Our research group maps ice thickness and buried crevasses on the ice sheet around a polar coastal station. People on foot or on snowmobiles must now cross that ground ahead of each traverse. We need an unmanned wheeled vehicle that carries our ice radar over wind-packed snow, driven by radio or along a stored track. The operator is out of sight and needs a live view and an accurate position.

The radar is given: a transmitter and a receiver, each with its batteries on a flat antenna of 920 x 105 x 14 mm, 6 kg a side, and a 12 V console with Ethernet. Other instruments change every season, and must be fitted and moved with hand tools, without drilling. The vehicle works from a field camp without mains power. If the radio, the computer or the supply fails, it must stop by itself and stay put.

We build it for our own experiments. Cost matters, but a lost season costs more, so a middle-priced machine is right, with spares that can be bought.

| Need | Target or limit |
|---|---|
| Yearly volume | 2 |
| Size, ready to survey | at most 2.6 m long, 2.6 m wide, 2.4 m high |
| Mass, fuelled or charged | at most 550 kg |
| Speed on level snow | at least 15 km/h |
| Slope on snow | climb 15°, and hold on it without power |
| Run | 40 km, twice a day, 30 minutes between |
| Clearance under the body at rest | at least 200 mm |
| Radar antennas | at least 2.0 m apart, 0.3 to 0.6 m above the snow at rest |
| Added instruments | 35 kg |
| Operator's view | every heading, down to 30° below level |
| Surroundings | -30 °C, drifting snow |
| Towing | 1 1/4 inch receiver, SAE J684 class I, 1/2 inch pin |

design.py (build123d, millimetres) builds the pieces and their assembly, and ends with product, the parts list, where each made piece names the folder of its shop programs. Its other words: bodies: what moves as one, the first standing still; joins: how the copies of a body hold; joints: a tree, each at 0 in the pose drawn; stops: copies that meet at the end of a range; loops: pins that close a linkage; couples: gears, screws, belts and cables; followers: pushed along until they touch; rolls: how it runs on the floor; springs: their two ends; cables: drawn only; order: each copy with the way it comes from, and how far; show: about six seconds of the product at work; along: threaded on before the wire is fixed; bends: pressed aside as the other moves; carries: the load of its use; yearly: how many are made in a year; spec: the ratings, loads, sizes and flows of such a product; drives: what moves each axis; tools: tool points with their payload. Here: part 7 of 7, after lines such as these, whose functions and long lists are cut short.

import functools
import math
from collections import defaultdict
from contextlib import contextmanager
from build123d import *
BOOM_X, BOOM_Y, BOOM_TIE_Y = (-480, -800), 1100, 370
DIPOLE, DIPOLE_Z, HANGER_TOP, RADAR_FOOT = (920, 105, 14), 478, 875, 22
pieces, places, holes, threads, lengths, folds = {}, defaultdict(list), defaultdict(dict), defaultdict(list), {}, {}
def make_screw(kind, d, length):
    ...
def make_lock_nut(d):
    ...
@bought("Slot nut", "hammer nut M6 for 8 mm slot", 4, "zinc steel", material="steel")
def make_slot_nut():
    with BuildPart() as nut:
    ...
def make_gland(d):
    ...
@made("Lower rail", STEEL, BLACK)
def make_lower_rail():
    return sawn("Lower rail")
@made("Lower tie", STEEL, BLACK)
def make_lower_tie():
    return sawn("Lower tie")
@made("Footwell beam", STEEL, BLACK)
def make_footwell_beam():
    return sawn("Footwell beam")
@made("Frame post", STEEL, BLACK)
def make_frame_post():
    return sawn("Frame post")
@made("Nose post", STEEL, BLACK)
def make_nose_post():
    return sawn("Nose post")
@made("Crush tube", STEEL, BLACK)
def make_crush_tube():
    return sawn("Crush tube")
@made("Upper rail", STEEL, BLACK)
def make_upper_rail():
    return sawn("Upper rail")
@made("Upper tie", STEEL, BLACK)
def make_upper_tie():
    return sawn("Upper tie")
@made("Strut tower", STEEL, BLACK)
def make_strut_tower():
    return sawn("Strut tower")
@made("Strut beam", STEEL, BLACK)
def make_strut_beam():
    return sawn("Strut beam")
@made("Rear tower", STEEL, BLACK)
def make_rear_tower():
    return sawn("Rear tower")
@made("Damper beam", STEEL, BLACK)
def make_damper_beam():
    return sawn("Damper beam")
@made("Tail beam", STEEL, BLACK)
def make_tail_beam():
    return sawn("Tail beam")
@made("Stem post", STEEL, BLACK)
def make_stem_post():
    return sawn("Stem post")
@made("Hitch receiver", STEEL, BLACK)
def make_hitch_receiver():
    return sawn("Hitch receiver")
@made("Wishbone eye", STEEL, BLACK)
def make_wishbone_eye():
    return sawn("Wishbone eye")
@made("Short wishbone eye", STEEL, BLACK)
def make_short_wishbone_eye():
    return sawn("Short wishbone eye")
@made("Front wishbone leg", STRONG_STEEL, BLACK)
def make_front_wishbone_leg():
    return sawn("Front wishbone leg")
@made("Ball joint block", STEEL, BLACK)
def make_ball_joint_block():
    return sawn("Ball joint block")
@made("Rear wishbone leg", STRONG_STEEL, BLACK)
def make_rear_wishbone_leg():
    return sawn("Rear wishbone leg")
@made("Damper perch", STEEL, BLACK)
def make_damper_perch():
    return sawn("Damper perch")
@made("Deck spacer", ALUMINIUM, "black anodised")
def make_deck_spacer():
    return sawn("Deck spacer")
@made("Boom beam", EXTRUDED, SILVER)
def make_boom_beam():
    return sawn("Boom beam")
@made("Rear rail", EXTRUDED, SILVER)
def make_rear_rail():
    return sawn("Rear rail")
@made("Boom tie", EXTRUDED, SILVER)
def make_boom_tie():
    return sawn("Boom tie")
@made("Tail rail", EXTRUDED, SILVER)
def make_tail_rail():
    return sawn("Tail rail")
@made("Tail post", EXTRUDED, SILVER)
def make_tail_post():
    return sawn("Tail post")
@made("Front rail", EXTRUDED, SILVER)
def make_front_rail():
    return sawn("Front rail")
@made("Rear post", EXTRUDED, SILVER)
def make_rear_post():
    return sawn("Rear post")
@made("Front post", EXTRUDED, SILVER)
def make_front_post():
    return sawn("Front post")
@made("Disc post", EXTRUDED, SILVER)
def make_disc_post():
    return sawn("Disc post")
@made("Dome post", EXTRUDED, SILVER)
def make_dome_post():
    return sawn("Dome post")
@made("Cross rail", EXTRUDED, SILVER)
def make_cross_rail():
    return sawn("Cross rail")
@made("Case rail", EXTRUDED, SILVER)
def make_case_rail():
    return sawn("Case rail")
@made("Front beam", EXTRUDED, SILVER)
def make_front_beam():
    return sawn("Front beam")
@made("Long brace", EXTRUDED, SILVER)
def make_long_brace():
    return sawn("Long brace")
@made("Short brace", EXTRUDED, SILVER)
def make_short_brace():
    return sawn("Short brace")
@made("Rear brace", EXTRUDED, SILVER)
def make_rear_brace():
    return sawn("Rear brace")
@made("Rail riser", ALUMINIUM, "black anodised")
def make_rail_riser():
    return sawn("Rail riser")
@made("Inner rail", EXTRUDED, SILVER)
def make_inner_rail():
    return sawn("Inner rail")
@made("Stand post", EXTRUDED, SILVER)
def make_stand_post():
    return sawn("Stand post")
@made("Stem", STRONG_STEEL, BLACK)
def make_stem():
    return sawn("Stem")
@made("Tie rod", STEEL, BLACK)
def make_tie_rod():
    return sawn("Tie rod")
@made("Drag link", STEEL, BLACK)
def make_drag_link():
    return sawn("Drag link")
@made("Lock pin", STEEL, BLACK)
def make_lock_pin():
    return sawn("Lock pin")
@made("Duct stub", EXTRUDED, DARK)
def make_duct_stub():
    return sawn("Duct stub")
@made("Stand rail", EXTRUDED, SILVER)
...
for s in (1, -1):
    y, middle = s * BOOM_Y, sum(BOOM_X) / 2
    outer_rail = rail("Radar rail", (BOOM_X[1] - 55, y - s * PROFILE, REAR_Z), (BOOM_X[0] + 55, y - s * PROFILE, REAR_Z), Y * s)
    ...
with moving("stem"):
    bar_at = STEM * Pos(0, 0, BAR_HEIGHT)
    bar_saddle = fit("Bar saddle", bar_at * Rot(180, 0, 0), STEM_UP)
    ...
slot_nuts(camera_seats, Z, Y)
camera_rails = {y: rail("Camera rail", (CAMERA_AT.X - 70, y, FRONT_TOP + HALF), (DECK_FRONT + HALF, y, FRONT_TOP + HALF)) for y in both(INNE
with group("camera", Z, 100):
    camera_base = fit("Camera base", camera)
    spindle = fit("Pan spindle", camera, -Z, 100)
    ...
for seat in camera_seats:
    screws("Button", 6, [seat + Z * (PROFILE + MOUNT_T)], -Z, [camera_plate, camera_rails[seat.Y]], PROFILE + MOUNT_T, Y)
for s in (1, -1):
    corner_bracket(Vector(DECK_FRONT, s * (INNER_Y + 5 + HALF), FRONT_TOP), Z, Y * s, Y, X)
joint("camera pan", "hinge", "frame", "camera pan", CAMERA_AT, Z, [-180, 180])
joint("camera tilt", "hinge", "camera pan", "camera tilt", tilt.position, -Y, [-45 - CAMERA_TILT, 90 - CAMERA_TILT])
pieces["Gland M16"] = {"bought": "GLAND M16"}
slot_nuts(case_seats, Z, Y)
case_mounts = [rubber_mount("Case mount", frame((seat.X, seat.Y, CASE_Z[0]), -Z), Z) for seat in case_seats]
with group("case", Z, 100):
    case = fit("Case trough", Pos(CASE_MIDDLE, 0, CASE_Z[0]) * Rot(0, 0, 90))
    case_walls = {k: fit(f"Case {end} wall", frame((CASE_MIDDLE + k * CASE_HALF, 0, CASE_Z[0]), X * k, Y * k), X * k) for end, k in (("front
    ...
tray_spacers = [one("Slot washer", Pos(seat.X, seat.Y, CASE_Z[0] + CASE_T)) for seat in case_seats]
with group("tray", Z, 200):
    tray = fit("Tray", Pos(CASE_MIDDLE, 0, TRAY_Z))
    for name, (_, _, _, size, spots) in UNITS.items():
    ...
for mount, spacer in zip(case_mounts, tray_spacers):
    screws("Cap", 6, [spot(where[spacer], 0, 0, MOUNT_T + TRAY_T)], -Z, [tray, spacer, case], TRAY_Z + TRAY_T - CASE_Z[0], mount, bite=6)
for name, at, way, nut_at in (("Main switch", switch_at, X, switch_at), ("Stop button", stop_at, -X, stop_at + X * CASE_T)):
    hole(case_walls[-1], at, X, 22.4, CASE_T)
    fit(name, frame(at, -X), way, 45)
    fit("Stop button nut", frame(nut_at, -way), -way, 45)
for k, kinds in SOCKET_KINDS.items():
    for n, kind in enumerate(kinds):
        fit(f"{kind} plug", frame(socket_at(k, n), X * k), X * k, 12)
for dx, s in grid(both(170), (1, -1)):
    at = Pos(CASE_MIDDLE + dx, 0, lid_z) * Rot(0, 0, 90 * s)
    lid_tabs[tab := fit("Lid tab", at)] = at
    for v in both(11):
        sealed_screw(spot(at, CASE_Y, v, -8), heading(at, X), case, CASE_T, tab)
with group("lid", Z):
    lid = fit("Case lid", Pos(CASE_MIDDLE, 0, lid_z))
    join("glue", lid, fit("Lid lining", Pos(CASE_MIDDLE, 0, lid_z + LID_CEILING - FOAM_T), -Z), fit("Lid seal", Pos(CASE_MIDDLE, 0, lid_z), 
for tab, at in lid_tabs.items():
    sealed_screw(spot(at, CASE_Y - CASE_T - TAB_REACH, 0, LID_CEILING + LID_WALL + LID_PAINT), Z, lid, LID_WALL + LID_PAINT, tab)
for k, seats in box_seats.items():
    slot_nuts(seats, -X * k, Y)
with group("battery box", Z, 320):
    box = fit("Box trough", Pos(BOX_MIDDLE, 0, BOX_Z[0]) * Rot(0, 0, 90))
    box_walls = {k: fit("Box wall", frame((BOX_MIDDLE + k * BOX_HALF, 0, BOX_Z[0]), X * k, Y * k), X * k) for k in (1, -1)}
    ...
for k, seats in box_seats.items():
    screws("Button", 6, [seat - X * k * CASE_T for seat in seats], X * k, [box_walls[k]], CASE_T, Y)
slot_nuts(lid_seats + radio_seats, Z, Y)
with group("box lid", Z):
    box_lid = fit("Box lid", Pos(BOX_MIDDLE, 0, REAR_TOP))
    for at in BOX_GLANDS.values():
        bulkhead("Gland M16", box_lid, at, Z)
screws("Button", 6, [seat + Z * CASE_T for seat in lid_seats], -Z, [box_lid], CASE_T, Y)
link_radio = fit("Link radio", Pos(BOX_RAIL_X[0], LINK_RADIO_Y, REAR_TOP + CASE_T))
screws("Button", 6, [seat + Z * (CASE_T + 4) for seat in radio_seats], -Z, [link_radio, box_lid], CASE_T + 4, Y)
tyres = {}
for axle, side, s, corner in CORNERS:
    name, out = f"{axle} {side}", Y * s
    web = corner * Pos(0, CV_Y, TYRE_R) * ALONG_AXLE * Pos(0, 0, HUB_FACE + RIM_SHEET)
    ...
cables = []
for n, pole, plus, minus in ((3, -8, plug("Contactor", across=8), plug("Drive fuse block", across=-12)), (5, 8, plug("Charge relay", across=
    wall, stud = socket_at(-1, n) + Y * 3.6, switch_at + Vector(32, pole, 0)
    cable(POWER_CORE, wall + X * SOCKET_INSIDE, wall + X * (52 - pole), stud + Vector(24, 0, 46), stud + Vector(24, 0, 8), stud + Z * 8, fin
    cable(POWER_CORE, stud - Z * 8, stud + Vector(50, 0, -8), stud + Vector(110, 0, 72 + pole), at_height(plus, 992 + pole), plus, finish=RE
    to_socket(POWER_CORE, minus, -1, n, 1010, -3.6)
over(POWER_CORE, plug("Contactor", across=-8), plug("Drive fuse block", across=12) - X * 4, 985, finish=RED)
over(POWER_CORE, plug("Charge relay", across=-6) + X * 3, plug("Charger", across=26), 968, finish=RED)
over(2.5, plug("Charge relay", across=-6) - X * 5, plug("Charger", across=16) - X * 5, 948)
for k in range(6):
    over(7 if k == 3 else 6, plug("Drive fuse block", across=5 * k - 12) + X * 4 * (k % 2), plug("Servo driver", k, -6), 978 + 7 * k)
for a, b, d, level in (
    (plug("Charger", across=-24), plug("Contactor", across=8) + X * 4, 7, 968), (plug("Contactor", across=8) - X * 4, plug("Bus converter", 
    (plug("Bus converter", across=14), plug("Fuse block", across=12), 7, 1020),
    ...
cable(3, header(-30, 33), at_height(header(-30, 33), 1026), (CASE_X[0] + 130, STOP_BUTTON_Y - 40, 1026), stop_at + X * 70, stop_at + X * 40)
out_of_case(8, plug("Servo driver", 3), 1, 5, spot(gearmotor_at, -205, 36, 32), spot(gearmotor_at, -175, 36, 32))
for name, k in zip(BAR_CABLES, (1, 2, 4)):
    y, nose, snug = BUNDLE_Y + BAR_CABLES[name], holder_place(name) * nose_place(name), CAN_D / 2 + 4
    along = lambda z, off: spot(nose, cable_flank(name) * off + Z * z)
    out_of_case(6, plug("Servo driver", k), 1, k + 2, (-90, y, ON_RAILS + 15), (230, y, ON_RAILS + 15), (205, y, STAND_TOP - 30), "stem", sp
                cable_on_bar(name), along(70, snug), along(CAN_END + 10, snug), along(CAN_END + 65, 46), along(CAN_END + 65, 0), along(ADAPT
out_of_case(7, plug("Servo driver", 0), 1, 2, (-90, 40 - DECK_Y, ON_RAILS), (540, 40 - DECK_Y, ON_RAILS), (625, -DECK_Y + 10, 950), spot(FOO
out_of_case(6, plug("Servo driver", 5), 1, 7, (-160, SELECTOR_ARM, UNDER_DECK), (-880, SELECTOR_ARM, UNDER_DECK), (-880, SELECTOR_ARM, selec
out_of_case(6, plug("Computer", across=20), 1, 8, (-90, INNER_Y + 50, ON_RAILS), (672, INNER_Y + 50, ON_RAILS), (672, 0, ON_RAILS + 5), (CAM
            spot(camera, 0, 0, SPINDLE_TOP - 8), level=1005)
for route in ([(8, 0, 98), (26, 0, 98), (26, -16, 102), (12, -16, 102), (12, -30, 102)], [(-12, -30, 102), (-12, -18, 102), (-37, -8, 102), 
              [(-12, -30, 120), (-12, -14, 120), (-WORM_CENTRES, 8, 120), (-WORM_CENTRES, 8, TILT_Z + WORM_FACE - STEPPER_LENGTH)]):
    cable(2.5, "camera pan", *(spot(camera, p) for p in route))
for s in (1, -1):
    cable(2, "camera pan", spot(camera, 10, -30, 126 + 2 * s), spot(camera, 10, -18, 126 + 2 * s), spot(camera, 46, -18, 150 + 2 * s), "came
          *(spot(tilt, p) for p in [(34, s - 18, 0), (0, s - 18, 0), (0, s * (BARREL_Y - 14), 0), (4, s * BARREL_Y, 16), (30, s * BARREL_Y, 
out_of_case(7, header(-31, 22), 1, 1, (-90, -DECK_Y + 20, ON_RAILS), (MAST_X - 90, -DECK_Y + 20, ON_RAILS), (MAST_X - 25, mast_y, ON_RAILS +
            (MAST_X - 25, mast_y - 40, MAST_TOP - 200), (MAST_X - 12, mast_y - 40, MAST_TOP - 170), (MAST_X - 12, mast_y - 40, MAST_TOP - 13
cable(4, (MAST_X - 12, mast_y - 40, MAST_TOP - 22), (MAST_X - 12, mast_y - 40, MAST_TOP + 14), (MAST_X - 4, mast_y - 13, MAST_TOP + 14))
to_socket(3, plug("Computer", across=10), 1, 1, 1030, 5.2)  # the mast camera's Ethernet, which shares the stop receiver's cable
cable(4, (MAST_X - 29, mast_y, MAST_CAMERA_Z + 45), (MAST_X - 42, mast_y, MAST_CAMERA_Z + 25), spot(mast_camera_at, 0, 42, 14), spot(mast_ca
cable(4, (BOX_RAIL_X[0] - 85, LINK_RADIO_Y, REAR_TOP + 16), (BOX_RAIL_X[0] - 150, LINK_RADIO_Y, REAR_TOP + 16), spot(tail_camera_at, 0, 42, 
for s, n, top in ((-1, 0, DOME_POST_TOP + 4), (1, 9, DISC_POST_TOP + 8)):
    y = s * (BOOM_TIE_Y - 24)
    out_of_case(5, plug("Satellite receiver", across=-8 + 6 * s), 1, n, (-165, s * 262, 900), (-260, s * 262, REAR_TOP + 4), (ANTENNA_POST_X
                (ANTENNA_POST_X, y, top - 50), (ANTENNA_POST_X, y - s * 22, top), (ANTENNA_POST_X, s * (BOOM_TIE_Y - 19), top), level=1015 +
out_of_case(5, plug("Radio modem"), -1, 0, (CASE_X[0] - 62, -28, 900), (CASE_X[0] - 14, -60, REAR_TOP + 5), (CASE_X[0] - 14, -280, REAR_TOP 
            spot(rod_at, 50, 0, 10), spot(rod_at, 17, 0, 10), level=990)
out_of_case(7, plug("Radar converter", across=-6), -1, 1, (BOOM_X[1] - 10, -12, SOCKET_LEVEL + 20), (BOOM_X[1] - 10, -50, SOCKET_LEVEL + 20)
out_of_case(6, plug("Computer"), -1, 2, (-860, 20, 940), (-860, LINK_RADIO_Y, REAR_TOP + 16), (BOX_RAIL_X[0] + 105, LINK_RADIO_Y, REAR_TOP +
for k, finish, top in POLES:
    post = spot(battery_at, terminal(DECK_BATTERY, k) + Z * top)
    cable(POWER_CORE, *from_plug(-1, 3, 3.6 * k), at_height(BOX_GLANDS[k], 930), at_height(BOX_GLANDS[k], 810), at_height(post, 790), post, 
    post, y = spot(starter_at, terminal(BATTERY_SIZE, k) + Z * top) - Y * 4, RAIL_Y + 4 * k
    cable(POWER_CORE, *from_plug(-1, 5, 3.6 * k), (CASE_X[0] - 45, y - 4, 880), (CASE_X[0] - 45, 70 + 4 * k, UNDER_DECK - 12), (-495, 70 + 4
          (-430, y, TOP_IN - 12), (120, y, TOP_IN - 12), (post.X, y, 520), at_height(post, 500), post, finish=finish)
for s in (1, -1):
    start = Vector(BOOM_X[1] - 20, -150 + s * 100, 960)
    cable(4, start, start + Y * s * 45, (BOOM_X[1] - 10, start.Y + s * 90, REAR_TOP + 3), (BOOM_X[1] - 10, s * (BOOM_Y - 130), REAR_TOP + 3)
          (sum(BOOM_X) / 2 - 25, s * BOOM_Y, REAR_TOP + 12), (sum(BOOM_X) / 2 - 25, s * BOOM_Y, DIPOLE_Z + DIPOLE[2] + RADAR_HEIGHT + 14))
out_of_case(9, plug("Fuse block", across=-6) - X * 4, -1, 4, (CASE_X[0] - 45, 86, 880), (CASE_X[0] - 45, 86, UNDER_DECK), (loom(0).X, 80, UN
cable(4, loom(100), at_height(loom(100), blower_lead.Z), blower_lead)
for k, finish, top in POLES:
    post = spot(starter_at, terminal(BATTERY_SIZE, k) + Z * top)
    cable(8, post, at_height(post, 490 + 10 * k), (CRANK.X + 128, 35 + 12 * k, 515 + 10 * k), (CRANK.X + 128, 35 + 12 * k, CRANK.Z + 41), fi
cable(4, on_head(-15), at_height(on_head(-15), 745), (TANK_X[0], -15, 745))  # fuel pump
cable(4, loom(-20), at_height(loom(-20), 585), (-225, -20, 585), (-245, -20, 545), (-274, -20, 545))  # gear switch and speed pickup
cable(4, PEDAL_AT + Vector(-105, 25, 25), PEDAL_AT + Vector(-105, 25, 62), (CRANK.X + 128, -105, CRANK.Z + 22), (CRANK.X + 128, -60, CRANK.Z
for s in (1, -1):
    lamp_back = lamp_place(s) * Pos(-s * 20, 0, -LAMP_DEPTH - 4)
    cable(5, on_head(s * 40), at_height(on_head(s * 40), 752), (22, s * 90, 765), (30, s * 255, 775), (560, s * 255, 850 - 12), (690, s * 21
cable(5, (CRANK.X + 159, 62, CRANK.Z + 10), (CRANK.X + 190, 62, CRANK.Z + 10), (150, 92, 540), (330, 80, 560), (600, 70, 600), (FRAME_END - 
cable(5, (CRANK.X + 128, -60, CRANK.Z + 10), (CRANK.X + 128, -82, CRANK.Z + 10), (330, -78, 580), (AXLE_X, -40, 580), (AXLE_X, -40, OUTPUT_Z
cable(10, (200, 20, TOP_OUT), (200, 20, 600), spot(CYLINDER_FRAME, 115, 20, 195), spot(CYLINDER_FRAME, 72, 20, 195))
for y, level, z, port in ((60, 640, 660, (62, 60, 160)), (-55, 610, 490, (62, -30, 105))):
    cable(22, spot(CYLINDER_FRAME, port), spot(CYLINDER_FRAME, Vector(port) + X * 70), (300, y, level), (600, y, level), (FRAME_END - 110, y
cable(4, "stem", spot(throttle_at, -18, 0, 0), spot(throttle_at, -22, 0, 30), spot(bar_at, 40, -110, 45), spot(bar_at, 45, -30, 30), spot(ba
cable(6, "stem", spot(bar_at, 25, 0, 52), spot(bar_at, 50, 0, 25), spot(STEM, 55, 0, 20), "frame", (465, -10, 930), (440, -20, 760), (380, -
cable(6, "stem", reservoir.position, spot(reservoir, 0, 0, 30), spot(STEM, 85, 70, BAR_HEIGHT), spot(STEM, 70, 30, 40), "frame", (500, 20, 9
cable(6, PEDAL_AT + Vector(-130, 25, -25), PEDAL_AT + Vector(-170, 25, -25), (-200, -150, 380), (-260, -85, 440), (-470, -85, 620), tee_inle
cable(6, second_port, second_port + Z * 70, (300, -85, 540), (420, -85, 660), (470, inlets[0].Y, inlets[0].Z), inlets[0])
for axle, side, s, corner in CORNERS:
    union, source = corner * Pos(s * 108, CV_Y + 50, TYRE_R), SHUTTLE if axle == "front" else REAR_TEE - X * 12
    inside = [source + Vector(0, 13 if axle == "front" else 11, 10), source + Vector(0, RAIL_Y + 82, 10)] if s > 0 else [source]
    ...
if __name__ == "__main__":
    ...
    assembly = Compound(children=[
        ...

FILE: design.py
        *[at * make_socket("Signal socket") for at in places["Signal socket"]],  # Signal socket
        *[at * make_socket("Power socket") for at in places["Power socket"]],  # Power socket
        *[at * make_power_socket_nut() for at in places["Power socket nut"]],  # Power socket nut
        *[at * make_wall_lining() for at in places["Wall lining"]],  # Wall lining
        *[at * make_tray() for at in places["Tray"]],  # Tray
        *[at * make_unit("Computer") for at in places["Computer"]],  # Computer
        *[at * make_screw("Button", 4, 8) for at in places["Button screw M4x8"]],  # Button screw M4x8
        *[at * make_unit("Satellite receiver") for at in places["Satellite receiver"]],  # Satellite receiver
        *[at * make_unit("Inertial unit") for at in places["Inertial unit"]],  # Inertial unit
        *[at * make_unit("Radio modem") for at in places["Radio modem"]],  # Radio modem
        *[at * make_unit("Charger") for at in places["Charger"]],  # Charger
        *[at * make_unit("Charge relay") for at in places["Charge relay"]],  # Charge relay
        *[at * make_unit("Bus converter") for at in places["Bus converter"]],  # Bus converter
        *[at * make_unit("Drive fuse block") for at in places["Drive fuse block"]],  # Drive fuse block

        *[at * make_unit("Radar converter") for at in places["Radar converter"]],  # Radar converter
        *[at * make_unit("Heater") for at in places["Heater"]],  # Heater
        *[at * make_unit("Contactor") for at in places["Contactor"]],  # Contactor
        *[at * make_unit("Fuse block") for at in places["Fuse block"]],  # Fuse block
        *[at * make_unit("Servo driver") for at in places["Servo driver"]],  # Servo driver
        *[at * make_board_spacer() for at in places["Board spacer"]],  # Board spacer
        *[at * make_interface_board() for at in places["Interface board"]],  # Interface board
        *[at * make_screw("Button", 3, 14) for at in places["Button screw M3x14"]],  # Button screw M3x14
        *[at * make_screw("Cap", 6, 18) for at in places["Cap screw M6x18"]],  # Cap screw M6x18
        *[at * make_main_switch() for at in places["Main switch"]],  # Main switch
        *[at * make_stop_button_nut() for at in places["Stop button nut"]],  # Stop button nut
        *[at * make_stop_button() for at in places["Stop button"]],  # Stop button
        *[at * make_plug("Coaxial plug") for at in places["Coaxial plug"]],  # Coaxial plug
        *[at * make_plug("Signal plug") for at in places["Signal plug"]],  # Signal plug
        *[at * make_plug("Power plug") for at in places["Power plug"]],  # Power plug
        *[at * make_lid_tab() for at in places["Lid tab"]],  # Lid tab
        *[at * make_sealing_washer() for at in places["Sealing washer"]],  # Sealing washer
        *[at * make_case_lid() for at in places["Case lid"]],  # Case lid
        *[at * make_lid_lining() for at in places["Lid lining"]],  # Lid lining
        *[at * make_lid_seal() for at in places["Lid seal"]],  # Lid seal
        *[at * make_box_trough() for at in places["Box trough"]],  # Box trough
        *[at * make_box_wall() for at in places["Box wall"]],  # Box wall
        *[at * make_deck_battery_cradle() for at in places["Deck battery cradle"]],  # Deck battery cradle
        *[at * make_deck_battery() for at in places["Deck battery"]],  # Deck battery
        *[at * make_deck_battery_fuse() for at in places["Deck battery fuse"]],  # Deck battery fuse
        *[at * make_deck_battery_strap() for at in places["Deck battery strap"]],  # Deck battery strap
        *[at * make_lock_nut(6) for at in places["Lock nut M6"]],  # Lock nut M6
        *[at * make_box_lid() for at in places["Box lid"]],  # Box lid
        *[at * make_gland(16) for at in places["Gland M16"]],  # Gland M16
        *[at * make_link_radio() for at in places["Link radio"]],  # Link radio
        *[at * make_front_rim() for at in places["Front rim"]],  # Front rim
        *[at * make_tyre_valve() for at in places["Tyre valve"]],  # Tyre valve
        *[at * make_front_tyre() for at in places["Front tyre"]],  # Front tyre
        *[at * make_rear_rim() for at in places["Rear rim"]],  # Rear rim
        *[at * make_rear_tyre() for at in places["Rear tyre"]],  # Rear tyre
    ])

for name, listed in threads.items():
    pieces[name]["threads"] = listed
pieces["Rear hub"]["threads"] = threads["Front hub"]
SUSPENSIONS = [f"{name} suspension" for name in tyres]

product = {
    "name": "Polar ice-radar robot",
    "yearly": 2,
    "pieces": {name: facts for name, facts in pieces.items() if places[name]},
    "bodies": bodies,
    "joins": joins,
    "joints": joints,
    "loops": loops,
    "couples": couples,
    "followers": followers,
    "springs": springs,
    "stops": stops,
    "bends": bends,
    "drives": drives,
    "rolls": {"along": [1, 0, 0], "wheels": [[f"{name} wheel", tyre] for name, tyre in tyres.items()], "driven_by": f"{DRIVEN_WHEEL} wheel"},
    # Supply rails; the main switch on the case's rear wall opens the first two
    #   12 V, 45 A: the alternator charges the starter battery (150 A fuse), which feeds the charger: 35 A, 50 A fuse, 2 x 10 mm2
    #     the charge relay, in the charger's plus lead and with its own minus lead, sheds the charger whenever the alternator stands or can't keep up
    #   24 V: deck battery, 22 Ah, charged with 15 A; 60 A fuse, 2 x 10 mm2 to the contactor and the drive fuse block, for 28 A rated and 38 A peak
    #   12 V, 15 A, bus converter, fed ahead of the contactor, to the fuse block: computer, satellite receiver, inertial unit, modem, link radio with the tail camera, heater, camera head, interface board with the mast camera
    #   12 V, 4 A, isolated: radar converter to the console, in one cable with its Ethernet; transmitter and receiver run on their own batteries and talk by fibre
    # Drives: each driver has its own fuse and pair (10 A and 1.5 mm2; steering 25 A and 2.5 mm2), and all hang on one CAN chain from the computer.
    #   Each motor has one shielded cable with its encoder or potentiometer, on its own plug in the case's front wall
    #   driver 1: foot brake, 6 A; 2: throttle, 3.5 A; 3: drive mode, 3.5 A; 4: steering, 10 A, 20 A peak; 5: hand brake, 3.5 A; 6: selector, 1.5 A
    #   pan and tilt steppers, 0.7 A, and both cameras: the head controller, fed through the slip ring
    #   ignition, starter, lamps, fan, belt blower, fuel pump, front clutch, speed, gear and brake pressure: interface board, fuse block, harness, engine's loom
    # Stop loop: stop button (J2), radio stop receiver (J7, with its supply) and watchdog in series hold the run relay. When it drops, or any supply fails,
    #   contactor and ignition open: all six drivers are dead, springs shut the throttle, and the foot brake's spring puts on all four discs
    "cables": cables,
    "tools": [{"on": "Radar dipole-1", "at": (sum(BOOM_X) / 2, BOOM_Y, DIPOLE_Z), "payload_kg": 5}],
    "carries": [{"on": ["Cross rail-2", "Front beam-1"], "newtons": 400}, {"on": ["Case lid-1"], "newtons": 100}],
    "spec": {"grams": 470000, "volts": 24},  # the mass is an estimate: quad with fuel 335 kg, equipment 135 kg
    "order": order,
    "show": [
        {"move": {"selector": 22, "drive mode": 8, "camera pan": -70, "camera tilt": 20}, "seconds": 1},
        {"move": {"throttle": 22, "rear output": 120, "camera pan": 0, "camera tilt": 0, **dict.fromkeys(SUSPENSIONS, 2)}, "seconds": 1.5},
        {"move": {"steering": 26, "rear output": 240, "camera pan": 120, "front right suspension": 10}, "seconds": 1.5},
        {"move": {"steering": -26, "rear output": 360, "throttle": 0, "camera pan": -60, "camera tilt": -25, "front right suspension": 2, "rear right suspension": 10}, "seconds": 1.5},
        {"move": {"steering": 0, "hand brake": 22, "foot brake": 45, "camera pan": 0, "camera tilt": 0, **dict.fromkeys(SUSPENSIONS, 0)}, "seconds": 1},
    ],
}
